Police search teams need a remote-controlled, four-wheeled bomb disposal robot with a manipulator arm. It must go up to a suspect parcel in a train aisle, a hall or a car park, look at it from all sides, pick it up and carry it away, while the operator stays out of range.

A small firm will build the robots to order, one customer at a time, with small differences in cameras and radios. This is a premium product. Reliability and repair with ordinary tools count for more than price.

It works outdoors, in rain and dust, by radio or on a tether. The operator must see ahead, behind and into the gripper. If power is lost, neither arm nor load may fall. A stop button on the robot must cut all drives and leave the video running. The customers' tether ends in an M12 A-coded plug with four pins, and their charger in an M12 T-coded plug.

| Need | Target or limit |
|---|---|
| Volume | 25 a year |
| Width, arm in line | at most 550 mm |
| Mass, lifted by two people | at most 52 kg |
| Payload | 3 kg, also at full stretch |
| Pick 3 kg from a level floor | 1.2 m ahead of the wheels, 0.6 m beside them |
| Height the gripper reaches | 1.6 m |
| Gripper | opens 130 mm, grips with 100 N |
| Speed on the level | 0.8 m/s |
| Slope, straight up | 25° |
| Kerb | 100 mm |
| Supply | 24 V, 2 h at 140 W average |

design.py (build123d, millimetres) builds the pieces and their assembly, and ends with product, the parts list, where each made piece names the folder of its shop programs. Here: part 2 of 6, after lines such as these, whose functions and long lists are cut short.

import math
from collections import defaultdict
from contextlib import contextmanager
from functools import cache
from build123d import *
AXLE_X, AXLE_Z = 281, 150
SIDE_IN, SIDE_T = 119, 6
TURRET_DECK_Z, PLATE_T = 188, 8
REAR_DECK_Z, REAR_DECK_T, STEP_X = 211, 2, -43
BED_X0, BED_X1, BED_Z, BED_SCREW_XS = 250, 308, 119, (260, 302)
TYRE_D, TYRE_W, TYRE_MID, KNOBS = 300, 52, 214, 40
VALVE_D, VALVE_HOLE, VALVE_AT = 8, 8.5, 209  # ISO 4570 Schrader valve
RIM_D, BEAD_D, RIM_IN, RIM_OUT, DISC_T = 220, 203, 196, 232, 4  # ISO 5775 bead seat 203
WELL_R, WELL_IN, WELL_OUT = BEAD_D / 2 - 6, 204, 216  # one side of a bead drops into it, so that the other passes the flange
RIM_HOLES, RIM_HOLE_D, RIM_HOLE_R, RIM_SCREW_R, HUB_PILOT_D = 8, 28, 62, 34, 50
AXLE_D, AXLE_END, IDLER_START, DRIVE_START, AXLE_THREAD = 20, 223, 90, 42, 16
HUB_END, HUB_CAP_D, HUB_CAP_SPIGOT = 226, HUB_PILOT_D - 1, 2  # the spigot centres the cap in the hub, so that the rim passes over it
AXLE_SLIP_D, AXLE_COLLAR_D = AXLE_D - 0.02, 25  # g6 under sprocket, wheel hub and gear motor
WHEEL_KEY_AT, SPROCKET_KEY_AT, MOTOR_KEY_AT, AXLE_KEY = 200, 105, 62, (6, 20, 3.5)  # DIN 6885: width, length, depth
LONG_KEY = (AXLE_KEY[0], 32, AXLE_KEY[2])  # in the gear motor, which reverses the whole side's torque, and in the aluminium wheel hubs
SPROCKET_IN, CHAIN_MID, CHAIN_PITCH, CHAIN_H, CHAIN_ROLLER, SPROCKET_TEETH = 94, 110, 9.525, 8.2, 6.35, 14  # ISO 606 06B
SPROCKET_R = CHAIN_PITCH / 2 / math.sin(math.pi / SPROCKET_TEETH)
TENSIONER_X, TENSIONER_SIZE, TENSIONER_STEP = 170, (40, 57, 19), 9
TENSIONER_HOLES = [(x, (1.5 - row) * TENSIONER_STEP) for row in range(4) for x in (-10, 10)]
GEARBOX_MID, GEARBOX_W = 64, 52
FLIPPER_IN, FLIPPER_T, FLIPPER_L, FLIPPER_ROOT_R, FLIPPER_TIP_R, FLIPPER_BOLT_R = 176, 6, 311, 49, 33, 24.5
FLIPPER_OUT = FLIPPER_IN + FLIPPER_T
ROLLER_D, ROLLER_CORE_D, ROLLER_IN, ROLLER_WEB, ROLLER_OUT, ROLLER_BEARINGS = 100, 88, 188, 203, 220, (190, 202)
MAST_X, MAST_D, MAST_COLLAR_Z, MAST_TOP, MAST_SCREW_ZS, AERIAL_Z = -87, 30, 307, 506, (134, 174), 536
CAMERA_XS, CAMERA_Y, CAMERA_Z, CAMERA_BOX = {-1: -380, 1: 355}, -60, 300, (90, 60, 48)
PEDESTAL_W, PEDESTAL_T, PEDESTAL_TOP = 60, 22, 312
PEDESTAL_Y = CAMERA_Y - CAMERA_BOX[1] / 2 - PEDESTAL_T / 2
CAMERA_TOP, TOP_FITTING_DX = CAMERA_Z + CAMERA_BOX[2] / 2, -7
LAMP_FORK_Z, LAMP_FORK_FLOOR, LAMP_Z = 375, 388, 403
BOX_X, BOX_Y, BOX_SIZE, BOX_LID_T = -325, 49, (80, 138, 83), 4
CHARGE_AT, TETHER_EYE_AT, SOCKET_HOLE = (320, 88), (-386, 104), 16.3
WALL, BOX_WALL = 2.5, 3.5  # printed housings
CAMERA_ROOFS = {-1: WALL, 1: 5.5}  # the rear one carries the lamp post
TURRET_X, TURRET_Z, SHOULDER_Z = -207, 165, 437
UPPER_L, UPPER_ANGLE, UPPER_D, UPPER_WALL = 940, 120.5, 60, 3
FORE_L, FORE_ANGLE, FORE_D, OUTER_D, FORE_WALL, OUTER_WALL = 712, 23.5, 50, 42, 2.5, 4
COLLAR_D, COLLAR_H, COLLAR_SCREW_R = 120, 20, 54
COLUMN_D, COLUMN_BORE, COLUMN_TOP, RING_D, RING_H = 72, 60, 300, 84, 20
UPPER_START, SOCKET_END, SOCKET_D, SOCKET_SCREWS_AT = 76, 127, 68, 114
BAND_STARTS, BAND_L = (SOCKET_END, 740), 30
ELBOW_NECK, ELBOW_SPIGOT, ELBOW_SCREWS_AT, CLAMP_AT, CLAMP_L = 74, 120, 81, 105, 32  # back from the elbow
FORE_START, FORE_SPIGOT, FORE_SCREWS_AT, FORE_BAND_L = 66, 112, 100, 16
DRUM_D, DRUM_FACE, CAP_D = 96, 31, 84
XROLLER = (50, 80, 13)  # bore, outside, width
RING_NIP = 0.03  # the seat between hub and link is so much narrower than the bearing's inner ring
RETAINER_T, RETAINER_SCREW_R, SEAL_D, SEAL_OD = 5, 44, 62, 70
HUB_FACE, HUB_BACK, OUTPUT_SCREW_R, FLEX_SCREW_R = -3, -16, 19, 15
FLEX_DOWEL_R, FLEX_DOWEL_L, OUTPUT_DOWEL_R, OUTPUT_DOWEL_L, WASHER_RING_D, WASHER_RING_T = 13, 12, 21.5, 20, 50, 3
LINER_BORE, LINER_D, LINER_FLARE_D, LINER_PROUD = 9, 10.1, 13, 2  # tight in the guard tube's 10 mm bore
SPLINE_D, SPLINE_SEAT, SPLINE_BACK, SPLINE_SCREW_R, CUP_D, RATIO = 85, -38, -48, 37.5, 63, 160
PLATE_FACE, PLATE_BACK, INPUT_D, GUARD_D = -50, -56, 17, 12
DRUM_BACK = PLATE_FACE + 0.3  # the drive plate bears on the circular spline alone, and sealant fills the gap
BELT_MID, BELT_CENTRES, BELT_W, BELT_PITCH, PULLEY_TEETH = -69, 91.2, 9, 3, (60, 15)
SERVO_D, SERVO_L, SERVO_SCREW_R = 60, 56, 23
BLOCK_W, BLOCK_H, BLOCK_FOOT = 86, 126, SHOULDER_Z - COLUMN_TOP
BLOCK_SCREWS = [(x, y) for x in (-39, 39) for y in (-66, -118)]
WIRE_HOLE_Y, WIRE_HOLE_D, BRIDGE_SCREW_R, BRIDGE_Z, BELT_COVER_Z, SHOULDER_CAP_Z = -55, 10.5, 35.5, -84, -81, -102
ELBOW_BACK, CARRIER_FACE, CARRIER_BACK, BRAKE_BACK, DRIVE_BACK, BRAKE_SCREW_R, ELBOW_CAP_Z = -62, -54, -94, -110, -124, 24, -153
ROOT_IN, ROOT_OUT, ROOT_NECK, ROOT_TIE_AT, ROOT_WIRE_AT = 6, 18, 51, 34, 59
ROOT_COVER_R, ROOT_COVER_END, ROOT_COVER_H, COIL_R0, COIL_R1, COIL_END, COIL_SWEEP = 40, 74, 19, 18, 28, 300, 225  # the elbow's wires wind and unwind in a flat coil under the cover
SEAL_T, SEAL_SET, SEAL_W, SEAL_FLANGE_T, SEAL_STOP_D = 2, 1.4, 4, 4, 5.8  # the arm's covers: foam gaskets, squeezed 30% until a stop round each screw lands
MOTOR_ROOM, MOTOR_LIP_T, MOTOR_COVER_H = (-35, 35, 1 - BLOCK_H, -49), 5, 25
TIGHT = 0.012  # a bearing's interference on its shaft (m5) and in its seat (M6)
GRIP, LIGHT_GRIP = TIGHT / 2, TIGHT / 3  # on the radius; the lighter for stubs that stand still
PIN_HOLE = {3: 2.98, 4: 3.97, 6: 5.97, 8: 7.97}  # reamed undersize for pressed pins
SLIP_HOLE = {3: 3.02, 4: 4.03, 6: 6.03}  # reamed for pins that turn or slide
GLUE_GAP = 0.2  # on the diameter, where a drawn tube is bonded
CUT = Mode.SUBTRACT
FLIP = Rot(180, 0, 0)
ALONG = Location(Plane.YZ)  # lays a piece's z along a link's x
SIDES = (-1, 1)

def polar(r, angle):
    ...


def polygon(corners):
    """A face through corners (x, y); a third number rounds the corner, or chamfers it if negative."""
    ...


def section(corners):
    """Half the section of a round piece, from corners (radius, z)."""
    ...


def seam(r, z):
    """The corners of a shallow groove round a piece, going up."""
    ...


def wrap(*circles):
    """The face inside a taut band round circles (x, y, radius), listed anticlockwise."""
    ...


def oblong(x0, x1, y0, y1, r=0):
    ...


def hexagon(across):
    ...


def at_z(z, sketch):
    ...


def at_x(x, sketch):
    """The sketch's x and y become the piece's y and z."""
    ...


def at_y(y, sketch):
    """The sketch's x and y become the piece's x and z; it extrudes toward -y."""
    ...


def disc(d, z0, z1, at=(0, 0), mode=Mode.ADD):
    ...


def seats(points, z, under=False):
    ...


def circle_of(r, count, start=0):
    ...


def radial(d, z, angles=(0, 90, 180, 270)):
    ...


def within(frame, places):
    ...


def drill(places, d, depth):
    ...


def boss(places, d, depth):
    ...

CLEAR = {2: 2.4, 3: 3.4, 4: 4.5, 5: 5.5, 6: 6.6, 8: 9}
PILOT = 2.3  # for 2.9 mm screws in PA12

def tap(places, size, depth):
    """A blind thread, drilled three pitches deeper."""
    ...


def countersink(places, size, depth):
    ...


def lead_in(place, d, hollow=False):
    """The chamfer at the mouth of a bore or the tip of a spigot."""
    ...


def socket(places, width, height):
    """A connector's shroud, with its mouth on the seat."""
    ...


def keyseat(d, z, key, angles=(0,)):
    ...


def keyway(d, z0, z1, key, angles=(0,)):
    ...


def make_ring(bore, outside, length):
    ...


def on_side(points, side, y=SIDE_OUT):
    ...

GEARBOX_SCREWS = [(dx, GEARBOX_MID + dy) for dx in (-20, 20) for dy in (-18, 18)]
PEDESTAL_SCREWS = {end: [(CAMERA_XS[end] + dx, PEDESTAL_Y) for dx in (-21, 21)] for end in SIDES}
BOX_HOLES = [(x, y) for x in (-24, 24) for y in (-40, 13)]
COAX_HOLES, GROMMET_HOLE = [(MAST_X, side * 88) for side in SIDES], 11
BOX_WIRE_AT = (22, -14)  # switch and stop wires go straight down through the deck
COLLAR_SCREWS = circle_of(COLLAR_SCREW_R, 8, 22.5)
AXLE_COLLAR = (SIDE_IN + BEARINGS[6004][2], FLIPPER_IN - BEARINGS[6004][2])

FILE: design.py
@cache
def make_roller_stub():
    a, b = ROLLER_BEARINGS
    with BuildPart() as stub:
        revolve(section([(3.1, FLIPPER_OUT), (12, FLIPPER_OUT), (12, ROLLER_IN - 2, -0.5), (8, ROLLER_IN - 2), (8, a), (6 + LIGHT_GRIP, a), (6 + LIGHT_GRIP, b + 8, -0.4), (3.1, b + 8)]), Axis.Z)
    return stub.part


def wheel_axle(start, long_keys):
    """Only the two bearing seats are tight. The wheel's screw clamps hub and outer bearing against the collar between them."""
    r, seat, collar, (a, b) = AXLE_SLIP_D / 2, AXLE_D / 2 + GRIP, AXLE_COLLAR_D / 2, AXLE_COLLAR
    with BuildPart() as shaft:
        revolve(section([(0, start), (r, start, -0.8), (r, SPROCKET_IN - 1.3), (9.5, SPROCKET_IN - 1.3), (9.5, SPROCKET_IN), (r, SPROCKET_IN),  # DIN 471 groove
                         (r, SIDE_IN), (seat, SIDE_IN), (seat, a), (collar, a), (collar, b), (seat, b), (seat, FLIPPER_IN), (r, FLIPPER_IN), (r, AXLE_END, -0.8), (0, AXLE_END)]), Axis.Z)
        keyseat(AXLE_D, SPROCKET_KEY_AT, AXLE_KEY)
        for z in long_keys:
            keyseat(AXLE_D, z, LONG_KEY)
        tap([Pos(0, 0, AXLE_END)], 8, AXLE_THREAD)
    return shaft.part


@cache
def make_front_axle():
    return wheel_axle(IDLER_START, (WHEEL_KEY_AT,))


@cache
def make_rear_axle():
    return wheel_axle(DRIVE_START, (MOTOR_KEY_AT, WHEEL_KEY_AT))


@cache
def make_wheel_hub():
    r, end = HUB_PILOT_D / 2 - 0.05, HUB_END
    with BuildPart() as hub:
        revolve(section([(AXLE_D / 2, FLIPPER_IN, -0.5), (13.4, FLIPPER_IN), (13.4, FLIPPER_IN + 1), (17, FLIPPER_IN + 4), (17, TYRE_MID - 6), (40, TYRE_MID - 6, -0.5), (40, TYRE_MID),
                         (r, TYRE_MID), (r, end, -0.5), (AXLE_D / 2, end)]), Axis.Z)
        keyway(AXLE_D, FLIPPER_IN, end, AXLE_KEY)
        drill(seats(circle_of(RIM_SCREW_R, RIM_HOLES), TYRE_MID), 4, 6)
    return hub.part


@cache
def make_hub_cap():
    r, s, tip = HUB_CAP_D / 2, AXLE_D / 2 - 0.1, HUB_END - HUB_CAP_SPIGOT
    with BuildPart() as cap:
        revolve(section([(CLEAR[8] / 2, tip), (s, tip, -0.4), (s, HUB_END), (r, HUB_END), (r, RIM_OUT - 2, -1.5), (CLEAR[8] / 2, RIM_OUT - 2)]), Axis.Z)
    return cap.part


@cache
def make_rim():
    r, seat, face = RIM_D / 2, BEAD_D / 2, TYRE_MID + DISC_T
    with BuildPart() as rim:
        revolve(section([(HUB_PILOT_D / 2, TYRE_MID, -0.5), (WELL_R - 2, TYRE_MID), (WELL_R - 2, WELL_IN - 2), (seat - 2.5, WELL_IN - 2), (seat - 2.5, RIM_IN, -1), (r, RIM_IN, -0.8),
                         (r, RIM_IN + 2.5), (seat, RIM_IN + 2.5), (seat, WELL_IN), (WELL_R, WELL_IN), (WELL_R, WELL_OUT), (seat, WELL_OUT),
                         (seat, RIM_OUT - 2.5), (r, RIM_OUT - 2.5), (r, RIM_OUT, -0.8), (seat - 1, RIM_OUT), (seat - 4.5, face + 4), (87, face), (HUB_PILOT_D / 2, face)]), Axis.Z)
        drill(seats(circle_of(RIM_HOLE_R, RIM_HOLES), face), RIM_HOLE_D, DISC_T)
        drill(seats(circle_of(RIM_SCREW_R, RIM_HOLES), face), CLEAR[4], DISC_T)
        drill(radial(BEAD_D, VALVE_AT, [0]), VALVE_HOLE, 12)
    return rim.part


VALVE_R = RIM_HOLE_R + 6


@cache
def make_tyre():
    """With its inner tube, whose bent valve looks out through a hole of the rim."""
    r, seat, half, bead = TYRE_D / 2, BEAD_D / 2, TYRE_W / 2, (RIM_OUT - RIM_IN) / 2 - 2.5
    crown = r - 4
    with BuildPart() as tyre:
        wall = [(seat, bead), (RIM_D / 2 + 0.5, bead), (RIM_D / 2 + 7, half - 1, 8), (crown - 14, half - 1), (crown - 3, 14), (crown, 5)]
        revolve(section([(p[0], TYRE_MID - p[1], *p[2:]) for p in wall] + [(p[0], TYRE_MID + p[1], *p[2:]) for p in wall[::-1]]), Axis.Z)
        revolve(Plane.XZ * oblong(seat + 6, crown - 4, TYRE_MID - 18, TYRE_MID + 18, -11), Axis.Z, mode=CUT)
        boss(radial(BEAD_D + 4, VALVE_AT, [0]), VALVE_D, seat + 2 - VALVE_R)
        disc(VALVE_D + 0.2, VALVE_AT - 4.5, RIM_OUT - 4, (VALVE_R, 0))
        rows = [(0, oblong(crown - 1, r, -4.5, 4.5))]
        rows += [(0.5, polygon([(u, side * v) for u, v in ((crown - 2, 7), (r - 0.8, 7), (r - 3.5, 17), (r - 13, half), (crown - 13, half - 4))])) for side in SIDES]
        knobs = [(shift, extrude(Pos(0, 0, TYRE_MID) * (Plane.XZ * row), 5.5, both=True, mode=Mode.PRIVATE)) for shift, row in rows]
        add([Rot(0, 0, 360 * (k + shift) / KNOBS) * knob for shift, knob in knobs for k in range(KNOBS)], clean=False)
    return tyre.part


@cache
def make_sprocket():
    with BuildPart() as sprocket:
        disc(2 * SPROCKET_R + 4, CHAIN_MID - 2.6, CHAIN_MID + 2.6)
        drill(seats(circle_of(SPROCKET_R, SPROCKET_TEETH), CHAIN_MID + 3), CHAIN_ROLLER + 0.1, 6)
        drill(seats(circle_of(SPROCKET_R + 2, SPROCKET_TEETH), CHAIN_MID + 3), CHAIN_ROLLER + 1.4, 6)
        disc(32, SPROCKET_IN, SIDE_IN - 3)
        disc(26.8, SPROCKET_IN, SIDE_IN)
        disc(AXLE_D, SPROCKET_IN, SIDE_IN, mode=CUT)
        keyway(AXLE_D, SPROCKET_IN, SIDE_IN, AXLE_KEY)
    return sprocket.part


@cache
def make_chain():
    """The link plates of each side are drawn as one band"""
    run = round(2 * AXLE_X / CHAIN_PITCH)
    half = [(-AXLE_X + 2 * AXLE_X * k / run, SPROCKET_R) for k in range(run)]
    half += [(AXLE_X + x, y) for x, y in (polar(SPROCKET_R, 90 - 360 * k / SPROCKET_TEETH) for k in range(SPROCKET_TEETH // 2))]
    with BuildPart() as chain:
        for grow, mode in ((CHAIN_H / 2, Mode.ADD), (-CHAIN_H / 2, CUT)):
            for side in SIDES:
                extrude(at_z(side * 2.9, wrap((-AXLE_X, 0, SPROCKET_R + grow), (AXLE_X, 0, SPROCKET_R + grow))), side * 2.5, mode=mode)
        boss(seats(half + [(-x, -y) for x, y in half], 3), CHAIN_ROLLER, 6)
    return chain.part


@cache
def make_chain_tensioner():
    """A slipper under the lower run. Set higher, row by row, it takes up 0.5, 1.8 or 4 mm of chain."""
    length, height, width = TENSIONER_SIZE
    with BuildPart() as slipper:
        extrude(oblong(-length / 2, length / 2, -height / 2, height / 2, 12), width)
        drill(seats(TENSIONER_HOLES, width), CLEAR[5], width)
    return slipper.part


GEARBOX_H = 2 * (AXLE_Z - BED_Z)
GEARBOX_SEATS = [Pos(x, s * GEARBOX_H / 2, z) * Rot(-s * 90, 0, 0) for s in SIDES for x, z in GEARBOX_SCREWS]
WHEEL_MOTOR_D, WHEEL_MOTOR_L = 56, 180


@cache
def make_wheel_motor():
    with BuildPart() as motor:
        extrude(at_z(GEARBOX_MID, oblong(-GEARBOX_H / 2, GEARBOX_H / 2, -GEARBOX_H / 2, GEARBOX_H / 2, 4)), GEARBOX_W / 2, both=True)
        for d, reach, length in ((GEARBOX_W - 2, 85, 60), (WHEEL_MOTOR_D, WHEEL_MOTOR_L, WHEEL_MOTOR_L - 80)):
            boss([Pos(-reach, 0, GEARBOX_MID) * Rot(0, -90, 0)], d, length)
        disc(32.1, 0, SIDE_IN, mode=CUT)
        drill(GEARBOX_SEATS, 5, 10)
    return motor.part


@cache
def make_wheel_motor_output():
    a, b = GEARBOX_MID - GEARBOX_W / 2, GEARBOX_MID + GEARBOX_W / 2
    with BuildPart() as sleeve:
        disc(32, a, b)
        disc(AXLE_D, a, b, mode=CUT)
        keyway(AXLE_D, a, b, AXLE_KEY)
    return sleeve.part


# ======================================================================== fittings on the decks
MAST_FOOT_T, MAST_SOCKET, COAX_EXIT_Z, AERIAL_LEAD = 14, 56, 214, radial(38, AERIAL_Z - 11, [0])[0]
MAST_SEAM_Z, MAST_LOCKS = 251, [radial(36, z, [270])[0] for z in (259, 270)]  # two screws clock the tube in its socket
COAX_EXIT = radial(36, COAX_EXIT_Z, [180])


@cache
def make_mast_base():
    """Its foot is halved, and lies against the side plate on +x."""
    foot, floor = MAST_SCREW_ZS[0] - 9, MAST_COLLAR_Z - MAST_SOCKET
    with BuildPart() as base:
        revolve(section([(0, foot), (18, foot, -1), *seam(18, MAST_SEAM_Z), (18, 280), (21, 280, -1), (21, MAST_COLLAR_Z, -1),
                         (MAST_D / 2 + 0.05, MAST_COLLAR_Z, -0.5), (MAST_D / 2 + 0.05, floor), (12.5, floor), (12.5, 205), (0, 205)]), Axis.Z)
        extrude(at_z(foot, oblong(-20, 0, -20, 20)), TURRET_DECK_Z - foot, mode=CUT)
        extrude(at_z(foot, oblong(MAST_FOOT_T, 20, -20, 20)), TURRET_DECK_Z - 5 - foot, mode=CUT)
        drill([p for z in MAST_SCREW_ZS for p in radial(2 * MAST_FOOT_T, z, [0])], CLEAR[5], MAST_FOOT_T)
        drill(radial(42, 294, [0]), 5, 7)
        drill(MAST_LOCKS, 4, 5)
        drill(COAX_EXIT, 8, 8)
    return base.part


@cache
def make_mast_tube():
    with BuildPart() as tube:
        for d, mode in ((MAST_D, Mode.ADD), (MAST_D - 3, CUT)):
            disc(d, MAST_COLLAR_Z - MAST_SOCKET, MAST_TOP + 12, mode=mode)
        drill(MAST_LOCKS, 4.3, 6)
    return tube.part


@cache
def make_mast_head():
    with BuildPart() as head:
        revolve(section([(MAST_D / 2 + 0.1, MAST_TOP), (19, MAST_TOP), (19, MAST_TOP + 20), (14, AERIAL_Z + 8, 3), (0, AERIAL_Z + 8), (0, MAST_TOP + 12), (MAST_D / 2 + 0.1, MAST_TOP + 12)]), Axis.Z)
        boss(radial(38, AERIAL_Z, [0]), 15, 10)
        drill(radial(38, AERIAL_Z, [0]), CLEAR[5], 38)
        drill(radial(38, AERIAL_Z, [180]), 10, 19)
        drill([AERIAL_LEAD], 6, 12)
        disc(24, MAST_TOP, AERIAL_Z - 7, mode=CUT)
    return head.part


@cache
def make_aerial():
    with BuildPart() as aerial:
        revolve(section([(0, 0), (16, 0, 2), (16, 20, 5), (0, 20)]), Axis.Z)
        drill([FLIP], 5, 8)
    return aerial.part


CAMERA_LID_SCREWS = [(x * (CAMERA_BOX[0] / 2 - 5), z * (CAMERA_BOX[2] / 2 - 5)) for x in SIDES for z in SIDES]
CAMERA_LID_Y, CAMERA_D, CAMERA_L = CAMERA_Y + CAMERA_BOX[1] / 2 - WALL, 28, 30


def camera_housing(end, deck_z):
    """A hollow pedestal and the box that it carries; the camera looks out over its end of the hull."""
    length, width, height = CAMERA_BOX
    x, r = CAMERA_XS[end], PEDESTAL_W / 2
    with BuildPart() as housing:
        extrude(at_y(CAMERA_LID_Y, oblong(x - length / 2, x + length / 2, CAMERA_TOP - height, CAMERA_TOP, 2)), width - WALL)
        extrude(at_y(PEDESTAL_Y, polygon([(x - r, deck_z), (x + r, deck_z), (x + r, PEDESTAL_TOP, r - 3), (x - r, PEDESTAL_TOP, r - 3)])), PEDESTAL_T / 2, both=True)
        fillet(housing.faces().sort_by(Axis.Y)[0].edges().sort_by(Axis.Z)[1:], 4)
        inner = oblong(x - length / 2 + WALL, x + length / 2 - WALL, CAMERA_TOP - height + WALL, CAMERA_TOP - CAMERA_ROOFS[end])
        extrude(at_y(CAMERA_LID_Y, inner), width - 2 * WALL, mode=CUT)
        lid = on_side([(x + u, CAMERA_Z + v) for u, v in CAMERA_LID_SCREWS], 1, CAMERA_LID_Y)
        boss(lid, 7, width - 2 * WALL)
        drill(lid, PILOT, 10)
        eye = [Pos(x + end * length / 2, CAMERA_Y, CAMERA_Z - 2) * Rot(0, end * 90, 0)]
        boss(eye, CAMERA_D + 4, 12)
        drill(eye, CAMERA_D + 0.2, 12)
        extrude(at_z(deck_z, oblong(x - 15, x + 15, PEDESTAL_Y - 8, PEDESTAL_Y + 8, 3)), PEDESTAL_TOP - 9 - deck_z, mode=CUT)  # cable way
        extrude(at_y(CAMERA_Y - 20, oblong(x - 12, x + 12, CAMERA_TOP - height + 3, PEDESTAL_TOP - 10, 3)), 20, mode=CUT)
        drill([Pos(x + TOP_FITTING_DX, CAMERA_Y, CAMERA_TOP)], 12.5, CAMERA_ROOFS[end])
        drill(seats(PEDESTAL_SCREWS[end], deck_z, True), 3.3, 19)
    return housing.part


@cache
def make_front_camera_housing():
    return camera_housing(-1, TURRET_DECK_Z)


@cache
def make_rear_camera_housing():
    return camera_housing(1, REAR_DECK_Z)


def flat_lid(length, width, screws, t=REAR_DECK_T):
    with BuildPart() as lid:
        extrude(oblong(-length / 2, length / 2, -width / 2, width / 2, 2), t)
        drill(seats(screws, t), CLEAR[3], t)
    return lid.part


@cache
def make_camera_lid():
    return flat_lid(CAMERA_BOX[0], CAMERA_BOX[2], CAMERA_LID_SCREWS)


CAMERA_SOCKET = Pos(0, 0, -CAMERA_L - 2) * FLIP


@cache
def make_bullet_camera():
    r = CAMERA_D / 2
    with BuildPart() as camera:
        revolve(section([(0, -CAMERA_L), (r, -CAMERA_L, -2), (r, 0), (r + 1.5, 0), (r + 1.5, 4, -0.5), (r - 3, 4), (r - 5, 1), (0, 2)]), Axis.Z)
        boss([CAMERA_SOCKET], 5, 2)
    return camera.part


@cache
def make_beacon():
    with BuildPart() as beacon:
        revolve(section([(0, -10), (6, -10), (6, 0), (32, 0), (32, 6), (30, 6), (27, 44, 27), (0, 44)]), Axis.Z)
    return beacon.part


LAMP_POST_L = LAMP_FORK_Z + 10 - CAMERA_TOP


@cache
def make_lamp_post():
    with BuildPart() as post:
        revolve(section([(3.5, -12.5), (6, -12.5, -1), (6, -3.5), (4.7, -3.5), (4.7, 0), (10, 0), (10, LAMP_POST_L, -0.5), (3.5, LAMP_POST_L)]), Axis.Z)  # M12 stud with its relief
    return post.part


@cache
def make_lamp_fork():
    with BuildPart() as fork:
        extrude(at_y(0, oblong(-20, 16, LAMP_FORK_Z, LAMP_FORK_Z + 55, 2)), 18, both=True)
        extrude(at_y(0, oblong(-20, 16, LAMP_FORK_FLOOR, LAMP_FORK_Z + 55)), 14, both=True, mode=CUT)
        disc(20.2, LAMP_FORK_Z, LAMP_FORK_Z + 10, mode=CUT)
        disc(6, LAMP_FORK_Z, LAMP_Z, mode=CUT)
        drill(on_side([(-2, LAMP_Z)], 1, 18), CLEAR[4], 36)
    return fork.part


LAMP_SEATS = [p for side in SIDES for p in on_side([(0, 0)], side, 14)]


@cache
def make_spot_lamp():
    with BuildPart() as lamp:
        extrude(at_y(0, polygon([(-7, -6, 3), (7, -6, 3), (9, 12), (26, 14, 1), (33, 36, 1), (-3, 36, 2)])), 14, both=True)
        drill([Pos(29.6, 0, 25) * Rot(0, 108, 0)], 18, 2)  # lens
        drill(LAMP_SEATS, 4, 6)
    return lamp.part


BOX_LID_SCREWS = [(x * (BOX_SIZE[0] / 2 - 5), y * (BOX_SIZE[1] / 2 - 5)) for x in SIDES for y in SIDES]
SWITCH_SEAT = on_side([(-8, 56)], -1, BOX_SIZE[1] / 2)[0]
SWITCH_ON, SWITCH_THROW, PANEL_HOLE = 33, 60, 22.3  # the lever goes down for off; IEC 60947 panel hole
STOP_SEAT = Pos(20, 43, BOX_LID_T)  # on the lid, facing up
TETHER_SEAT = Pos(-BOX_SIZE[0] / 2, 30, 20) * Rot(0, -90, 0)  # facing out over the nose
BOX_GLANDS = [Pos(-BOX_SIZE[0] / 2, y, 68) * Rot(0, -90, 0) for y in (-45, -15)]


@cache
def make_switch_box():
    length, width, height = BOX_SIZE
    with BuildPart() as box:
        extrude(oblong(-length / 2, length / 2, -width / 2, width / 2, 2), height)
        extrude(at_z(4, oblong(BOX_WALL - length / 2, length / 2 - BOX_WALL, BOX_WALL - width / 2, width / 2 - BOX_WALL)), height, mode=CUT)
        boss(seats(BOX_LID_SCREWS, height), 7, height - 2)
        drill(seats(BOX_LID_SCREWS, height), PILOT, 10)
        drill(seats(BOX_HOLES, 4), CLEAR[4], 4)
        drill(seats([BOX_WIRE_AT], 4), GROMMET_HOLE + 6, 4)
        drill(BOX_GLANDS, 12.3, BOX_WALL)
        drill([SWITCH_SEAT], PANEL_HOLE, BOX_WALL)
        drill([TETHER_SEAT], SOCKET_HOLE, BOX_WALL)
    return box.part


@cache
def make_switch_box_lid():
    with BuildPart() as lid:
        add(flat_lid(*BOX_SIZE[:2], BOX_LID_SCREWS, BOX_LID_T))
        drill([STOP_SEAT], PANEL_HOLE, BOX_LID_T)
    return lid.part


@cache
def make_stop_button():
    with BuildPart() as button:
        revolve(section([(0, -36), (10.5, -36), (10.5, -14), (11, -14), (11, 0), (14.5, 0), (14.5, 11), (9, 11), (9, 16), (20, 16), (20, 30, 8), (0, 30)]), Axis.Z)
    return button.part


@cache
def make_main_switch():
    with BuildPart() as switch:
        revolve(section([(0, -22), (10.5, -22), (10.5, -14), (11, -14), (11, 0), (14.5, 0), (14.5, 8, 2), (4.05, 8), (4.05, -10), (0, -10)]), Axis.Z)
    return switch.part


@cache
def make_switch_lever():
    with BuildPart() as lever:
        revolve(section([(0, -9.9), (4, -9.9), (4, 8.1), (8, 8.1), (8, 26), (0, 26)]), Axis.Z)
        extrude(at_z(16, wrap((0, 0, 10), (74, 0, 6))), 12)
        revolve(Pos(74, 0) * section([(0, 12), (13, 12, 4), (13, 38, 6), (0, 38)]), Axis((74, 0, 0), (0, 0, 1)))
    return lever.part


@cache
def make_panel_socket():
    with BuildPart() as socket:
        extrude(hexagon(19), 4)
        disc(16, -10, 0)
        disc(14, 4, 13)
        disc(12, 5, 13, mode=CUT)  # IEC 61076 M12
    return socket.part


@cache
def make_socket_cap():
    with BuildPart() as cap:
        revolve(section([(0, -7), (6, -7, -0.5), (6, 0), (8, 0), (8, 6, -1), (0, 6)]), Axis.Z)
    return cap.part


@cache
def make_tether_eye():
    """The tether's strain relief hooks into it."""
    with BuildPart() as eye:
        revolve(section([(0, -8), (3, -8, -0.6), (3, 0), (8.5, 0), (8.5, 2), (6, 5), (0, 5)]), Axis.Z)
        with Locations(Pos(0, 0, 15) * Rot(90, 0, 0)):
            Torus(11, 3)
    return eye.part


@cache
def make_gland():
    with BuildPart() as gland:
        revolve(section([(0, -8), (6, -8), (6, 5.5), (8.4, 5.5), (8.4, 16), (6, 22), (0, 22)]), Axis.Z)
        extrude(hexagon(15), 3.5)
        disc(5, -8, 22, mode=CUT)  # its seal, closed on the conduit
    return gland.part


# ======================================================================== drum joints
RETAINER_SCREWS = circle_of(RETAINER_SCREW_R, 12, 15)
SPLINE_SCREWS = circle_of(SPLINE_SCREW_R, 12, 15)
OUTPUT_SCREWS = circle_of(OUTPUT_SCREW_R, 8, 22.5)
FLEX_SCREWS = circle_of(FLEX_SCREW_R, 8)
FLEX_DOWELS, OUTPUT_DOWELS = circle_of(FLEX_DOWEL_R, 8, 22.5), circle_of(OUTPUT_DOWEL_R, 4)
BRIDGE_SCREWS = circle_of(BRIDGE_SCREW_R, 2)
BRAKE_SCREWS = circle_of(BRAKE_SCREW_R, 3, 180)
SERVO_SCREWS = circle_of(SERVO_SCREW_R, 4, 45)
ELBOW_CAP_SCREWS = circle_of(45.3, 4, 45) + [(60, side * 13) for side in SIDES]
BELT_COVER_SCREWS = BLOCK_SCREWS + circle_of(45, 6, -30)[:5]
ROOT_COVER_SCREWS = circle_of(ROOT_COVER_R - 3.5, 3, 60) + [(ROOT_COVER_END - 3.3, 0)]
SERVO_AT = Pos(0, -BELT_CENTRES)
OUTPUT_SEAT, BOSS_BACK, GENERATOR_FACE, GENERATOR_SET, PULLEY_SET = 12, HUB_BACK - 5, -32, -35, BELT_MID
WASHER_SEAT = OUTPUT_SEAT - WASHER_RING_T


def drum_bores(back):
    """The seats of output bearing and circular spline, and their threads. The first is cut 0.03 shallower than its measured ring, which the retainer then clamps"""
    r, s, width = XROLLER[1] / 2, SPLINE_D / 2, XROLLER[2]
    revolve(section([(0, 0), (r + 0.5, 0), (r, -0.5), (r, -width), (33, -width), (33, SPLINE_SEAT), (s, SPLINE_SEAT), (s, back + 0.3), (s + 0.3, back), (0, back)]), Axis.Z, mode=CUT)
    tap(seats(RETAINER_SCREWS, 0), 3, 8)
    tap(seats(SPLINE_SCREWS, SPLINE_SEAT, True), 4, 11.5)


def output_foot():
    """The pilot, seal land, washer seat, screw holes and dowel holes by which a link sits on an output hub."""
    revolve(section([(0, HUB_FACE), (XROLLER[0] / 2, HUB_FACE, -0.4), (XROLLER[0] / 2, 0), (SEAL_D / 2, 0, -0.4), (SEAL_D / 2, ROOT_IN), (0, ROOT_IN)]), Axis.Z)
    disc(WASHER_RING_D + 0.6, WASHER_SEAT, ROOT_OUT, mode=CUT)
    drill(seats(OUTPUT_SCREWS, WASHER_SEAT), CLEAR[6], WASHER_SEAT - HUB_FACE)
    drill(seats(OUTPUT_DOWELS, WASHER_SEAT), SLIP_HOLE[4], WASHER_SEAT - HUB_FACE)
    disc(16, HUB_FACE, ROOT_OUT, mode=CUT)


@cache
def make_turret_housing():
    top = TURRET_DECK_Z - PLATE_T - TURRET_Z
    with BuildPart() as housing:
        revolve(section([(0, DRUM_BACK), (DRUM_D / 2, DRUM_BACK, -0.5), (DRUM_D / 2, -4), (COLLAR_D / 2, -4, -0.5), (COLLAR_D / 2, top, -0.5), (DRUM_D / 2 + 0.5, top, -0.5), (DRUM_D / 2 + 0.5, 0), (0, 0)]), Axis.Z)
        drum_bores(DRUM_BACK)
        tap(seats(COLLAR_SCREWS, top), 6, 11)
    return housing.part


@cache
def make_turret_collar():
    r = COLUMN_D / 2
    with BuildPart() as collar:
        revolve(section([(r + 1, 0), (COLLAR_D / 2, 0), (COLLAR_D / 2, COLLAR_H - 6), (47, COLLAR_H - 6), (47, COLLAR_H + 2, -2), (r + 4, COLLAR_H + 2, -0.5), (r + 4, COLLAR_H - 3), (r + 1, COLLAR_H - 3)]), Axis.Z)
        drill(seats(COLLAR_SCREWS, COLLAR_H - 6), CLEAR[6], COLLAR_H)
    return collar.part


COLUMN_SCREW_ANGLES, COLUMN_SCREW_Z = (45, 135, 225, 315), COLUMN_TOP - RING_H / 2
COLUMN_DOWEL_L = 18  # four 8 mm dowels, in holes reamed through column and spigot together, carry slew and tilt without play

@cache
def make_turret_column():
    top = COLUMN_TOP - TURRET_Z
    with BuildPart() as column:
        revolve(section([(0, ROOT_IN), (COLUMN_D / 2, ROOT_IN, -1), (COLUMN_D / 2, top, -0.5), (COLUMN_BORE / 2, top, -0.5), (COLUMN_BORE / 2, OUTPUT_SEAT), (0, OUTPUT_SEAT)]), Axis.Z)
        output_foot()
        drill(radial(COLUMN_D, COLUMN_SCREW_Z - TURRET_Z, COLUMN_SCREW_ANGLES), 5.3, 8)
        drill(radial(COLUMN_D, COLUMN_SCREW_Z - TURRET_Z), PIN_HOLE[8], 8)
    return column.part


@cache
def make_column_ring():
    with BuildPart() as ring:
        revolve(section([(COLUMN_D / 2 + 0.02, -RING_H / 2, -0.5), (RING_D / 2, -RING_H / 2, -1.5), (RING_D / 2, RING_H / 2, -0.5), (COLUMN_D / 2 + 0.02, RING_H / 2)]), Axis.Z)
        drill(radial(RING_D, 0, COLUMN_SCREW_ANGLES), 5.3, 8)
        drill(radial(RING_D, 0), 8.2, 8)
    return ring.part


@cache
def make_bearing_retainer():
    with BuildPart() as ring:
        revolve(section([(SEAL_OD / 2, 0), (DRUM_D / 2, 0), (DRUM_D / 2, RETAINER_T), (SEAL_OD / 2, RETAINER_T, -0.4)]), Axis.Z)
        countersink(seats(RETAINER_SCREWS, RETAINER_T), 3, RETAINER_T)
    return ring.part


@cache
def make_output_hub():
    """Its shoulder is faced to suit the measured inner ring and the pilot of its own link, which then clamps the ring."""
    r, back = XROLLER[0] / 2 + GRIP, RING_NIP - XROLLER[2]
    with BuildPart() as hub:
        revolve(section([(GUARD_D / 2 + 0.05, HUB_BACK - 4, -0.3), (9.99, HUB_BACK - 4, -0.4), (9.99, HUB_BACK), (29, HUB_BACK), (29, back), (r, back), (r, HUB_FACE, -0.5), (GUARD_D / 2 + 0.05, HUB_FACE, -0.3)]), Axis.Z)
        drill(seats(OUTPUT_SCREWS + FLEX_SCREWS, HUB_FACE), 6, HUB_FACE - HUB_BACK)
        drill(seats(FLEX_DOWELS, HUB_FACE), PIN_HOLE[3], HUB_FACE - HUB_BACK)
        drill(seats(OUTPUT_DOWELS, HUB_FACE), PIN_HOLE[4], HUB_FACE - HUB_BACK)
    return hub.part


def hard_ring(bore, outside, screws):
    """It spreads the load of the screws' heads, and shuts the dowels in."""
    with BuildPart() as ring:
        disc(outside, 0, WASHER_RING_T)
        disc(bore, 0, WASHER_RING_T, mode=CUT)
        drill(seats(screws, WASHER_RING_T), CLEAR[6], WASHER_RING_T)
    return ring.part


@cache
def make_clamp_ring():
    return hard_ring(17, 43, FLEX_SCREWS)


@cache
def make_washer_ring():
    return hard_ring(25, WASHER_RING_D, OUTPUT_SCREWS)


def guard_tube(end):
    """It turns with the output, and keeps the wires off the fast input shaft."""
    with BuildPart() as tube:
        disc(GUARD_D, end, HUB_FACE)
        disc(GUARD_D - 2, end, HUB_FACE, mode=CUT)
    return tube.part


@cache
def make_guard_tube():
    return guard_tube(BRIDGE_Z)


@cache
def make_elbow_guard_tube():
    return guard_tube(DRIVE_BACK)


@cache
def make_guard_liner(end):
    """Flared where the wires enter, and proud of the metal where they leave."""
    r, s, flare = LINER_BORE / 2, LINER_D / 2, LINER_FLARE_D / 2
    with BuildPart() as liner:
        revolve(section([(r, HUB_FACE + LINER_PROUD), (r, end - 0.5, 1), (flare, end - 0.5), (flare, end), (s, end), (s, HUB_FACE + LINER_PROUD)]), Axis.Z)
    return liner.part


@cache
def make_circular_spline():
    with BuildPart() as ring:
        disc(SPLINE_D, SPLINE_BACK, SPLINE_SEAT)
        disc(CUP_D + 0.5, SPLINE_BACK, SPLINE_SEAT, mode=CUT)
        drill(seats(SPLINE_SCREWS, SPLINE_SEAT), CLEAR[4], 10)
    return ring.part


@cache
def make_flexspline():
    r = CUP_D / 2
    with BuildPart() as cup:
        revolve(section([(10, HUB_BACK), (20, HUB_BACK), (20, HUB_BACK - 1), (r, HUB_BACK - 1, 3), (r, SPLINE_BACK + 0.5), (r - 1, SPLINE_BACK + 0.5), (r - 1, HUB_BACK - 2, 2), (20, HUB_BACK - 2), (20, BOSS_BACK), (10, BOSS_BACK)]), Axis.Z)
        drill(seats(FLEX_SCREWS, HUB_BACK), CLEAR[6], 5)
        drill(seats(FLEX_DOWELS, HUB_BACK), SLIP_HOLE[3], 5)
    return cup.part


GENERATOR_SEAT = radial(27, GENERATOR_SET, [0])


@cache
def make_wave_generator():
    r = CUP_D / 2 - 1.1
    with BuildPart() as plug:
        revolve(section([(INPUT_D / 2, GENERATOR_FACE), (13.5, GENERATOR_FACE), (13.5, SPLINE_SEAT), (24, SPLINE_SEAT), (24, SPLINE_SEAT - 2), (28, SPLINE_SEAT - 2), (28, SPLINE_SEAT), (r, SPLINE_SEAT),
                         (r, SPLINE_BACK + 1), (9.9, SPLINE_BACK + 1), (9.9, SPLINE_BACK), (INPUT_D / 2, SPLINE_BACK)]), Axis.Z)
        drill(GENERATOR_SEAT, 4, 6)
    return plug.part


def flat(d, z):
    """A flat for a set screw, on +x."""
    extrude(at_x(d / 2 - 0.5, oblong(-d / 2, d / 2, z - 2.5, z + 2.5)), 1, mode=CUT)


@cache
def make_input_shaft():
    r = INPUT_D / 2 + GRIP
    with BuildPart() as shaft:
        revolve(section([(6.5, BELT_MID - 7), (r, BELT_MID - 7, -0.4), (r, GENERATOR_FACE), (10, GENERATOR_FACE), (10, -30.8), (6.5, -30.8)]), Axis.Z)
        flat(INPUT_D, GENERATOR_SET)
        flat(INPUT_D, PULLEY_SET)
    return shaft.part


def block_outline(inset=0):
    """The side view of the shoulder: its drum on the block."""
    with BuildSketch() as face:
        Circle(DRUM_D / 2 - inset)
        Rectangle(BLOCK_W - 2 * inset, BLOCK_H - inset, align=(Align.CENTER, Align.MAX))
        fillet(face.vertices().filter_by_position(Axis.Y, -40, -5), 12 + inset)
    return face.sketch


def seal_opening(inside, screws):
    """The inner edge of a gasket, which passes inside of every screw."""
    with BuildSketch() as face:
        add(inside)
        with Locations(*screws):
            Circle(SEAL_STOP_D / 2 + 3.3, mode=CUT)
        fillet([v for v in face.vertices() if min(math.dist((v.X, v.Y), p) for p in screws) < SEAL_STOP_D / 2 + 3.31], 1)
    return face.sketch


def seal_flange(plane, outline, opening, screws):
    """A cover's rim: the land that presses the gasket, and the stops that limit its squeeze."""
    extrude(plane * (outline - opening), SEAL_FLANGE_T, plane.z_dir)
    extrude(plane * outline, SEAL_SET, plane.z_dir, mode=CUT)
    boss(within(Location(plane), seats(screws, SEAL_SET)), SEAL_STOP_D, SEAL_SET)


def foam_gasket(outline, opening, screws):
    """Closed-cell and self-adhesive, notched for the cover's stops."""
    with BuildPart() as gasket:
        with BuildSketch():
            add(outline - opening)
            for screw in map(Vector, screws):
                edge = min((side.closest_points(screw)[0] for side in outline.edges()), key=lambda p: (p - screw).length)
                add(wrap(*((p.X, p.Y, SEAL_STOP_D / 2 + 0.2) for p in (screw, edge))), mode=CUT)
        extrude(amount=SEAL_T)
    return gasket.part


@cache
def make_drive_plate():
    """It closes the drum, and carries the input shaft's two 6803 bearings and the motor."""
    with BuildPart() as plate:
        extrude(at_z(PLATE_BACK, block_outline()), PLATE_FACE - PLATE_BACK)
        disc(SPLINE_D - 0.08, PLATE_FACE, SPLINE_BACK)
        disc(36, SPLINE_BACK - 12, PLATE_BACK)
        disc(23, SPLINE_BACK - 12, SPLINE_BACK, mode=CUT)
        drill([Pos(0, 0, SPLINE_BACK), Pos(0, 0, SPLINE_BACK - 12) * FLIP], 26 - TIGHT, 5)
        for points, d in ((SPLINE_SCREWS, CLEAR[4]), (BRIDGE_SCREWS + BELT_COVER_SCREWS, 3), ([(0, WIRE_HOLE_Y)], WIRE_HOLE_D), ([(0, -BELT_CENTRES)], 25)):
            drill(seats(points, SPLINE_BACK), d, 8)
        for x, y in SERVO_SCREWS:  # the motor slides in to take the belt, and out to tension it
            extrude(SERVO_AT * at_z(PLATE_FACE, wrap((x, y - 1, 2.35), (x, y + 3, 2.35))), PLATE_BACK - PLATE_FACE, mode=CUT)
    return plate.part


SERVO_ENCODER, SERVO_BUS = (p * Rot(0, 0, 90) for p in radial(SERVO_D - 8, PLATE_FACE + SERVO_L - 5, (90, 128)))


@cache
def make_servo_motor():
    with BuildPart() as motor:
        revolve(section([(4.05, PLATE_FACE), (SERVO_D / 2, PLATE_FACE, -1), (SERVO_D / 2, PLATE_FACE + 36), (SERVO_D / 2 - 5, PLATE_FACE + 36), (SERVO_D / 2 - 5, PLATE_FACE + SERVO_L, -1),
                         (0, PLATE_FACE + SERVO_L), (0, PLATE_FACE + 20), (4.05, PLATE_FACE + 20)]), Axis.Z)
        drill(seats(SERVO_SCREWS, PLATE_FACE, True), 4, 8)
        socket([SERVO_BUS], 10.1, 7.1)
        socket([SERVO_ENCODER], 9, 4.4)
    return motor.part


SMALL_PULLEY_SET = BELT_MID + 9


@cache
def make_servo_shaft():
    with BuildPart() as shaft:
        disc(8, BELT_MID - 6, PLATE_FACE + 20)
        flat(8, SMALL_PULLEY_SET)
    return shaft.part


PULLEY_RS = [count * BELT_PITCH / 2 / math.pi - 0.38 for count in PULLEY_TEETH]  # HTD 3M, over the teeth
PULLEY_SEATS = radial(2 * PULLEY_RS[0], PULLEY_SET, [0]), radial(18, SMALL_PULLEY_SET, [0])


@cache
def make_pulley(small):
    r, count = PULLEY_RS[small], PULLEY_TEETH[small]
    with BuildPart() as pulley:
        disc(2 * r, BELT_MID - 5, BELT_MID + 5)
        drill(seats(circle_of(r - 0.3, count), BELT_MID + 5), 1.8, 10)
        for side in SIDES:
            disc(2 * r + 4, BELT_MID + side * 5, BELT_MID + side * 6)
        disc(*((18, BELT_MID + 6, PLATE_BACK - 1) if small else (19.8, BELT_MID + 6, SPLINE_BACK - 12)))
        disc(8 if small else INPUT_D, BELT_MID - 6, PLATE_BACK, mode=CUT)
        drill(PULLEY_SEATS[small], 4, r)
    return pulley.part


@cache
def make_belt():
    """Its teeth are left off"""
    with BuildPart() as belt:
        for grow, mode in ((1.3, Mode.ADD), (0, CUT)):
            extrude(at_z(BELT_MID, wrap((0, 0, PULLEY_RS[0] + grow), (0, -BELT_CENTRES, PULLEY_RS[1] + grow))), BELT_W / 2, both=True, mode=mode)
    return belt.part


@cache
def make_encoder_bridge():
    """It spans the large pulley, and carries the encoder's reader and the tie for the wires."""
    with BuildPart() as bridge:
        extrude(at_z(BRIDGE_Z, wrap((-BRIDGE_SCREW_R, 0, 4), (0, -6, 10), (BRIDGE_SCREW_R, 0, 4), (0, 6, 10))), -3)
        extrude(at_z(BRIDGE_Z, oblong(-4, 4, -36, 0, 1)), -3)
        boss(seats(BRIDGE_SCREWS, PLATE_BACK), 7.8, PLATE_BACK - BRIDGE_Z)
        drill(seats(BRIDGE_SCREWS, PLATE_BACK), CLEAR[3], 40)
        disc(20, BRIDGE_Z - 3, BRIDGE_Z, mode=CUT)
    return bridge.part


COLUMN_FRAME = Pos(0, -SHOULDER_Z, -DRUM_FACE) * Rot(-90, 0, 0)  # upright on the turret axis, as the shoulder housing sees it


def under_drum(x0, x1, y0, y1, corner, clear):
    """An oblong whose top edge keeps clear of the drum."""
    with BuildSketch() as face:
        add(oblong(x0, x1, y0, y1, corner))
        Circle(DRUM_D / 2 + clear, mode=CUT)
        fillet([v for v in face.vertices() if math.hypot(v.X, v.Y) < DRUM_D / 2 + clear + 0.01], corner)
    return face.sketch


def motor_cover_outline(inset=0):
    return under_drum(inset - BLOCK_W / 2, BLOCK_W / 2 - inset, MOTOR_ROOM[2] - SEAL_W + inset, MOTOR_ROOM[3] + SEAL_W - inset, 4 - inset, 0.5 + inset)


def motor_hatch():
    """The mouth of the motor room: a lip at its top and sides gives the cover's gasket its land."""
    x0, x1, y0, y1 = MOTOR_ROOM
    return under_drum(x0 + 2, x1 - 2, y0, y1, 9, 0.5 + SEAL_W)


@cache
def make_shoulder_housing():
    with BuildPart() as housing:
        extrude(block_outline(), DRUM_BACK)
        extrude(at_y(-BLOCK_H - 1, oblong(-BLOCK_W / 2, BLOCK_W / 2, -DRUM_FACE - 42, -DRUM_FACE + 42, 6)), BLOCK_FOOT - BLOCK_H - 1)
        extrude(oblong(-BLOCK_W / 2, BLOCK_W / 2, -BLOCK_H - 1, -BLOCK_H), DRUM_BACK)
        boss([COLUMN_FRAME * Pos(0, 0, COLUMN_TOP)], COLUMN_BORE - 0.1, 40)
        lead_in(COLUMN_FRAME * Pos(0, 0, COLUMN_TOP - 40) * FLIP, COLUMN_BORE - 0.1)
        drum_bores(DRUM_BACK)
        extrude(at_z(-MOTOR_LIP_T, oblong(*MOTOR_ROOM, 9)), DRUM_BACK + MOTOR_LIP_T, mode=CUT)
        extrude(motor_hatch(), -MOTOR_LIP_T, mode=CUT)
        extrude(oblong(-BLOCK_W / 2, BLOCK_W / 2, MOTOR_ROOM[2] - SEAL_W - 0.5, -BLOCK_H), MOTOR_COVER_H, mode=CUT)  # the cover's land runs on into the foot
        extrude(at_y(2 - BLOCK_H, wrap((0, -DRUM_FACE, 18), (0, 13.5 - DRUM_FACE, 9))), BLOCK_FOOT - BLOCK_H + 2, mode=CUT)  # wire way
        drill([COLUMN_FRAME * Pos(0, 0, COLUMN_TOP)], 46, 40)
        drill(within(COLUMN_FRAME, radial(COLUMN_BORE, COLUMN_SCREW_Z, COLUMN_SCREW_ANGLES)), 5, 9)
        drill(within(COLUMN_FRAME, radial(COLUMN_BORE, COLUMN_SCREW_Z)), PIN_HOLE[8], 9)
        tap(seats(BLOCK_SCREWS, 0), 3, 7)
    return housing.part


@cache
def make_belt_cover():
    with BuildPart() as cover:
        for inset, mode in ((0, Mode.ADD), (2, CUT)):
            extrude(at_z(PLATE_BACK, block_outline(inset)), BELT_COVER_Z + inset - PLATE_BACK, mode=mode)
            revolve(section([(0, PLATE_BACK), (CAP_D / 2 - inset, PLATE_BACK), (CAP_D / 2 - inset, SHOULDER_CAP_Z + inset, 3 - inset), (0, SHOULDER_CAP_Z + inset)]), Axis.Z, mode=mode)
            duct = [(-30, BELT_COVER_Z + 3), (-68 + inset, BELT_COVER_Z + 3), (-64 + inset, SHOULDER_CAP_Z + 4 + inset, 12 - inset), (-30, SHOULDER_CAP_Z + 4 + inset)]
            extrude(at_x(0, polygon(duct)), 9 - inset, both=True, mode=mode)
        dish = Pos(0, -BELT_CENTRES, BELT_COVER_Z) * FLIP  # over the motor's pulley
        revolve(dish * section([(9, 0), (16, 0), (15, 2), (13, 2)]), Axis.Z.located(dish))
        boss(seats(BELT_COVER_SCREWS, PLATE_BACK), SEAL_STOP_D, PLATE_BACK - BELT_COVER_Z)
        seal_flange(BELT_SEAM, block_outline(), seal_opening(block_outline(SEAL_W), BELT_COVER_SCREWS), BELT_COVER_SCREWS)
        drill(seats(BELT_COVER_SCREWS, PLATE_BACK), CLEAR[3], PLATE_BACK - BELT_COVER_Z)
        drill(seats(BELT_COVER_SCREWS, BELT_COVER_Z), 6.6, BELT_COVER_Z - SHOULDER_CAP_Z)  # flutes in the cap, for the heads
    return cover.part


BELT_SEAM = Plane((0, 0, PLATE_BACK), (-1, 0, 0), (0, 0, -1))


@cache
def make_belt_gasket():
    return foam_gasket(block_outline(), seal_opening(block_outline(SEAL_W), BELT_COVER_SCREWS), BELT_COVER_SCREWS)


@cache
def make_motor_cover():
    with BuildPart() as cover:
        for inset, mode in ((0, Mode.ADD), (2, CUT)):
            extrude(motor_cover_outline(inset), MOTOR_COVER_H - inset, mode=mode)
        boss(seats(BLOCK_SCREWS, MOTOR_COVER_H), 7, MOTOR_COVER_H)
        seal_flange(Plane.XY, motor_cover_outline(), motor_hatch(), BLOCK_SCREWS)
        drill(seats(BLOCK_SCREWS, MOTOR_COVER_H), CLEAR[3], MOTOR_COVER_H)
    return cover.part


@cache
def make_motor_gasket():
    return foam_gasket(motor_cover_outline(), motor_hatch(), BLOCK_SCREWS)


LINK_AXIS = Pos(0, 0, -DRUM_FACE) * ALONG  # a tube's axis, as a drum or root sees it
DIAGONALS = (45, 135, 225, 315)


def root_block(r, taper_end, end):
    """An arm root's lever on the output, and the block that brings it back to the arm's middle plane."""
    with BuildSketch() as lever:
        Circle(CAP_D / 2)
        add(polygon([(0, -r), (end, -r), (end, r), (0, r)]))
        fillet([v for v in lever.vertices() if abs(math.hypot(v.X, v.Y) - CAP_D / 2) < 0.01 and abs(abs(v.Y) - r) < 0.01], 30)
    with BuildPart() as block:
        extrude(at_x(ROOT_NECK, oblong(-r, r, -DRUM_FACE, ROOT_IN)), end - ROOT_NECK)
        boss([LINK_AXIS * Pos(0, 0, end)], 2 * r, end - ROOT_NECK)
        for side in SIDES:
            extrude(at_z(ROOT_IN, polygon([(ROOT_NECK, side * 18), (taper_end + 1, side * (r + 1)), (ROOT_NECK, side * (r + 1))])), -80, mode=CUT)
        extrude(at_z(ROOT_IN, lever.sketch), ROOT_OUT - ROOT_IN)
        extrude(at_z(ROOT_OUT, oblong(0, ROOT_COVER_END + 1, -r, r, 5)), -8)  # land for the cover's nose
        output_foot()
        tap(seats(ROOT_COVER_SCREWS, ROOT_OUT), 3, 8)
        disc(11, -DRUM_FACE - 3, ROOT_OUT, (ROOT_WIRE_AT, 0), CUT)
        drill([LINK_AXIS * Pos(0, 0, end)], 22, end - ROOT_WIRE_AT + 1)
    return block.part


@cache
def make_upper_arm_root():
    r = SOCKET_D / 2
    with BuildPart() as root:
        add(root_block(r, ROOT_NECK + r - 18, 90))
        boss([LINK_AXIS * Pos(0, 0, SOCKET_END)], SOCKET_D, SOCKET_END - 90)
        drill([LINK_AXIS * Pos(0, 0, SOCKET_END)], UPPER_D + GLUE_GAP, SOCKET_END - UPPER_START)
        lead_in(LINK_AXIS * Pos(0, 0, SOCKET_END), UPPER_D + GLUE_GAP, True)
        drill(within(LINK_AXIS, radial(SOCKET_D, SOCKET_SCREWS_AT, DIAGONALS)), 5.3, 6)
    return root.part


@cache
def make_forearm_root():
    r, spigot = FORE_D / 2, FORE_D - 2 * FORE_WALL - GLUE_GAP
    with BuildPart() as root:
        add(root_block(r, ROOT_NECK + r - 18, FORE_START))
        boss([LINK_AXIS * Pos(0, 0, FORE_SPIGOT)], spigot, FORE_SPIGOT - FORE_START)
        lead_in(LINK_AXIS * Pos(0, 0, FORE_SPIGOT), spigot)
        drill([LINK_AXIS * Pos(0, 0, FORE_SPIGOT)], 35, FORE_SPIGOT - FORE_START)
        drill(within(LINK_AXIS, radial(spigot, FORE_SCREWS_AT, DIAGONALS)), 4, 7)
    return root.part


def root_cover_outline(inset=0):
    return wrap((0, 0, ROOT_COVER_R - inset), (ROOT_COVER_END - 11, 0, 11 - inset))


@cache
def make_root_cover():
    """Over the wires, from the joint's axis to the tube."""
    with BuildPart() as cover:
        extrude(at_z(ROOT_OUT, root_cover_outline()), ROOT_COVER_H)
        chamfer(cover.faces().sort_by(Axis.Z)[-1].edges(), 0.4)
        extrude(at_z(ROOT_OUT, root_cover_outline(2)), ROOT_COVER_H - 2, mode=CUT)
        boss(seats(ROOT_COVER_SCREWS, ROOT_OUT + ROOT_COVER_H - 1), SEAL_STOP_D, ROOT_COVER_H - 1)
        seal_flange(Plane.XY.offset(ROOT_OUT), root_cover_outline(), seal_opening(root_cover_outline(SEAL_W), ROOT_COVER_SCREWS), ROOT_COVER_SCREWS)
        drill(seats(ROOT_COVER_SCREWS, ROOT_OUT + ROOT_COVER_H), CLEAR[3], ROOT_COVER_H)
    return cover.part


@cache
def make_root_gasket():
    return foam_gasket(root_cover_outline(), seal_opening(root_cover_outline(SEAL_W), ROOT_COVER_SCREWS), ROOT_COVER_SCREWS)


@cache
def make_upper_tube():
    with BuildPart() as tube:
        disc(UPPER_D, UPPER_START, UPPER_L - ELBOW_NECK)
        disc(UPPER_D - 2 * UPPER_WALL, UPPER_START, UPPER_L - ELBOW_NECK, mode=CUT)
        drill(radial(UPPER_D, SOCKET_SCREWS_AT, DIAGONALS) + radial(UPPER_D, UPPER_L - ELBOW_SCREWS_AT, DIAGONALS) + radial(UPPER_D, UPPER_L - CLAMP_AT, CLAMP_SCREW_ANGLES), 5.3, 5)
    return tube.part


@cache
def make_tube_liner():
    """It gives the socket's screws their thread inside the thin tube."""
    r = (UPPER_D - GLUE_GAP) / 2 - UPPER_WALL
    with BuildPart() as liner:
        revolve(section([(18, -8, -1), (r, -8, -0.5), (r, 8, -0.5), (18, 8, -1)]), Axis.Z)
        drill(radial(2 * r, 0, DIAGONALS), 5, 10)
    return liner.part


def make_upper_band():
    return make_ring(UPPER_D + 0.2, UPPER_D + 6, BAND_L)


def make_forearm_band():
    return make_ring(FORE_D + 0.2, FORE_D + 4, FORE_BAND_L)


CLAMP_D, CLAMP_SCREW_ANGLES, CLAMP_EYE = 78, (135, 315), polar(66, 230)


@cache
def make_accessory_clamp():
    """A collar under the elbow with an eye for a tool or camera."""
    with BuildPart() as clamp:
        extrude(wrap((0, 0, CLAMP_D / 2), (*CLAMP_EYE, 17)), CLAMP_L / 2, both=True)
        fillet(clamp.edges().filter_by(Plane.XY), 2.5)
        disc(UPPER_D + 0.1, -CLAMP_L / 2, CLAMP_L / 2, mode=CUT)
        disc(22, -CLAMP_L / 2, CLAMP_L / 2, CLAMP_EYE, CUT)
        drill(radial(CLAMP_D, 0, CLAMP_SCREW_ANGLES), 5.3, 12)
    return clamp.part


@cache
def make_elbow_housing():
    """Its neck points along +x, toward the shoulder, and is waisted so that the forearm folds close."""
    spigot, r = UPPER_D - 2 * UPPER_WALL - GLUE_GAP, UPPER_D / 2
    with BuildPart() as housing:
        with BuildSketch() as side_view:
            Circle(DRUM_D / 2)
            add(polygon([(0, -22), (62, -22, 11), (70, -r), (ELBOW_NECK, -r), (ELBOW_NECK, r), (70, r), (62, 22, 11), (0, 22)]))
            fillet(side_view.vertices().filter_by_position(Axis.X, 40, 45), 11)
        extrude(amount=ELBOW_BACK)
        with BuildSketch(Plane.YZ.offset(ELBOW_NECK - 8)):
            with Locations((0, -DRUM_FACE)):
                Rectangle(DRUM_D, DRUM_D)
                Circle(r - 0.2, mode=CUT)
        extrude(amount=8, mode=CUT)
        boss([LINK_AXIS * Pos(0, 0, ELBOW_SPIGOT)], spigot, ELBOW_SPIGOT - ELBOW_NECK)
        lead_in(LINK_AXIS * Pos(0, 0, ELBOW_SPIGOT), spigot)
        drum_bores(ELBOW_BACK)
        drill([LINK_AXIS * Pos(0, 0, ELBOW_SPIGOT)], 42, ELBOW_SPIGOT - 70)
        drill([LINK_AXIS * Pos(0, 0, ELBOW_SPIGOT)], 34, ELBOW_SPIGOT - 50)
        extrude(at_z(ELBOW_BACK, wrap((36, 0, 6), (56, 0, 6))), 4, mode=CUT)  # the wires' way from the neck to the drive
        disc(12, ELBOW_BACK, -DRUM_FACE, (56, 0), CUT)
        drill(within(LINK_AXIS, radial(spigot, ELBOW_SCREWS_AT, DIAGONALS) + radial(spigot, CLAMP_AT, [-a for a in CLAMP_SCREW_ANGLES])), 5, 8)
        tap(seats(ELBOW_CAP_SCREWS, ELBOW_BACK, True), 3, 7)
    return housing.part


@cache
def make_end_shield():
    """Between circular spline and motor, with the rotor's front 6803 bearing."""
    with BuildPart() as shield:
        revolve(section([(11.5, SPLINE_BACK), (SPLINE_D / 2 - 0.02, SPLINE_BACK, -0.4), (SPLINE_D / 2 - 0.02, CARRIER_FACE), (13 - GRIP, CARRIER_FACE, -0.3), (13 - GRIP, CARRIER_FACE + 5), (11.5, CARRIER_FACE + 5)]), Axis.Z)
        drill(seats(SPLINE_SCREWS, SPLINE_BACK), CLEAR[4], 6)
    return shield.part


STATOR_D, STATOR_FACE, STATOR_BACK, STATOR_LEAD_Z, ROTOR_BACK = 60, -56, -86, -83.5, -87
ROTOR_END, ROTOR_GROOVE_D, ROTOR_GROOVE_W, GENERATOR_SPACER_T = -29, 16.2, 1.1, 1  # DIN 471 groove


@cache
def make_motor_carrier():
    r, s = STATOR_D / 2 + 0.02, SPLINE_D / 2 - 0.02
    with BuildPart() as carrier:
        revolve(section([(r, CARRIER_FACE, -0.5), (s, CARRIER_FACE, -0.4), (s, CARRIER_FACE - 4), (32.5, CARRIER_FACE - 4), (32.5, CARRIER_BACK, -0.5), (11.5, CARRIER_BACK), (11.5, ROTOR_BACK - 5), (13 - GRIP, ROTOR_BACK - 5),
                         (13 - GRIP, ROTOR_BACK, -0.3), (29, ROTOR_BACK), (29, STATOR_BACK + 5), (r, STATOR_BACK + 5)]), Axis.Z)
        drill(seats(SPLINE_SCREWS, CARRIER_FACE), CLEAR[4], 4)
        drill(seats(BRAKE_SCREWS, CARRIER_BACK, True), 3, 7)
        drill(radial(66, STATOR_LEAD_Z, [240]), 6, 5)
    return carrier.part


@cache
def make_stator():
    with BuildPart() as stator:
        disc(STATOR_D, STATOR_BACK + 5, STATOR_FACE - 5)
        disc(39, STATOR_BACK, STATOR_FACE, mode=CUT)
        revolve(Plane.XZ * oblong(20.5, 28, STATOR_BACK, STATOR_FACE, 2.5), Axis.Z)  # end turns
    return stator.part


@cache
def make_rotor_shaft():
    """The wave generator thrusts both ways: it lies between a spacer on the front bearing and a circlip."""
    r, groove, a, b = INPUT_D / 2 + GRIP, ROTOR_GROOVE_D / 2, GENERATOR_FACE, GENERATOR_FACE + ROTOR_GROOVE_W
    with BuildPart() as shaft:
        revolve(section([(6.5, BRAKE_BACK - 7), (r, BRAKE_BACK - 7, -0.4), (r, ROTOR_BACK), (9.9, ROTOR_BACK), (9.9, CARRIER_FACE), (r, CARRIER_FACE),
                         (r, a), (groove, a), (groove, b), (r, b), (r, ROTOR_END, -0.4), (6.5, ROTOR_END)]), Axis.Z)
        flat(INPUT_D, GENERATOR_SET)
        flat(INPUT_D, BRAKE_SET)
    return shaft.part


BRAKE_SET = BRAKE_BACK + 4
BRAKE_SEAT = radial(27, BRAKE_SET, [0])


@cache
def make_brake():
    with BuildPart() as brake:
        disc(56, BRAKE_BACK, CARRIER_BACK)
        disc(28, BRAKE_BACK, CARRIER_BACK, mode=CUT)
        disc(42, CARRIER_BACK - 5.1, CARRIER_BACK - 1.9, mode=CUT)
        drill(seats(BRAKE_SCREWS, CARRIER_BACK), CLEAR[3], 16)
        drill(radial(56, BRAKE_SET, [0]), 5.5, 15)
    return brake.part


@cache
def make_brake_disc():
    with BuildPart() as rotor:
        disc(27, BRAKE_BACK + 1, CARRIER_BACK - 1)
        disc(41, CARRIER_BACK - 5, CARRIER_BACK - 2)
        disc(INPUT_D, BRAKE_BACK, CARRIER_BACK, mode=CUT)
        drill(BRAKE_SEAT, 4, 6)
    return rotor.part


DRIVE_IN, DRIVE_OUT, DRIVE_MOTOR = (Rot(0, 0, a) * Pos(r, 0, DRIVE_BACK - 2) * FLIP * Rot(0, 0, 90) for r, a in ((19, 0), (23, 120), (19, 240)))
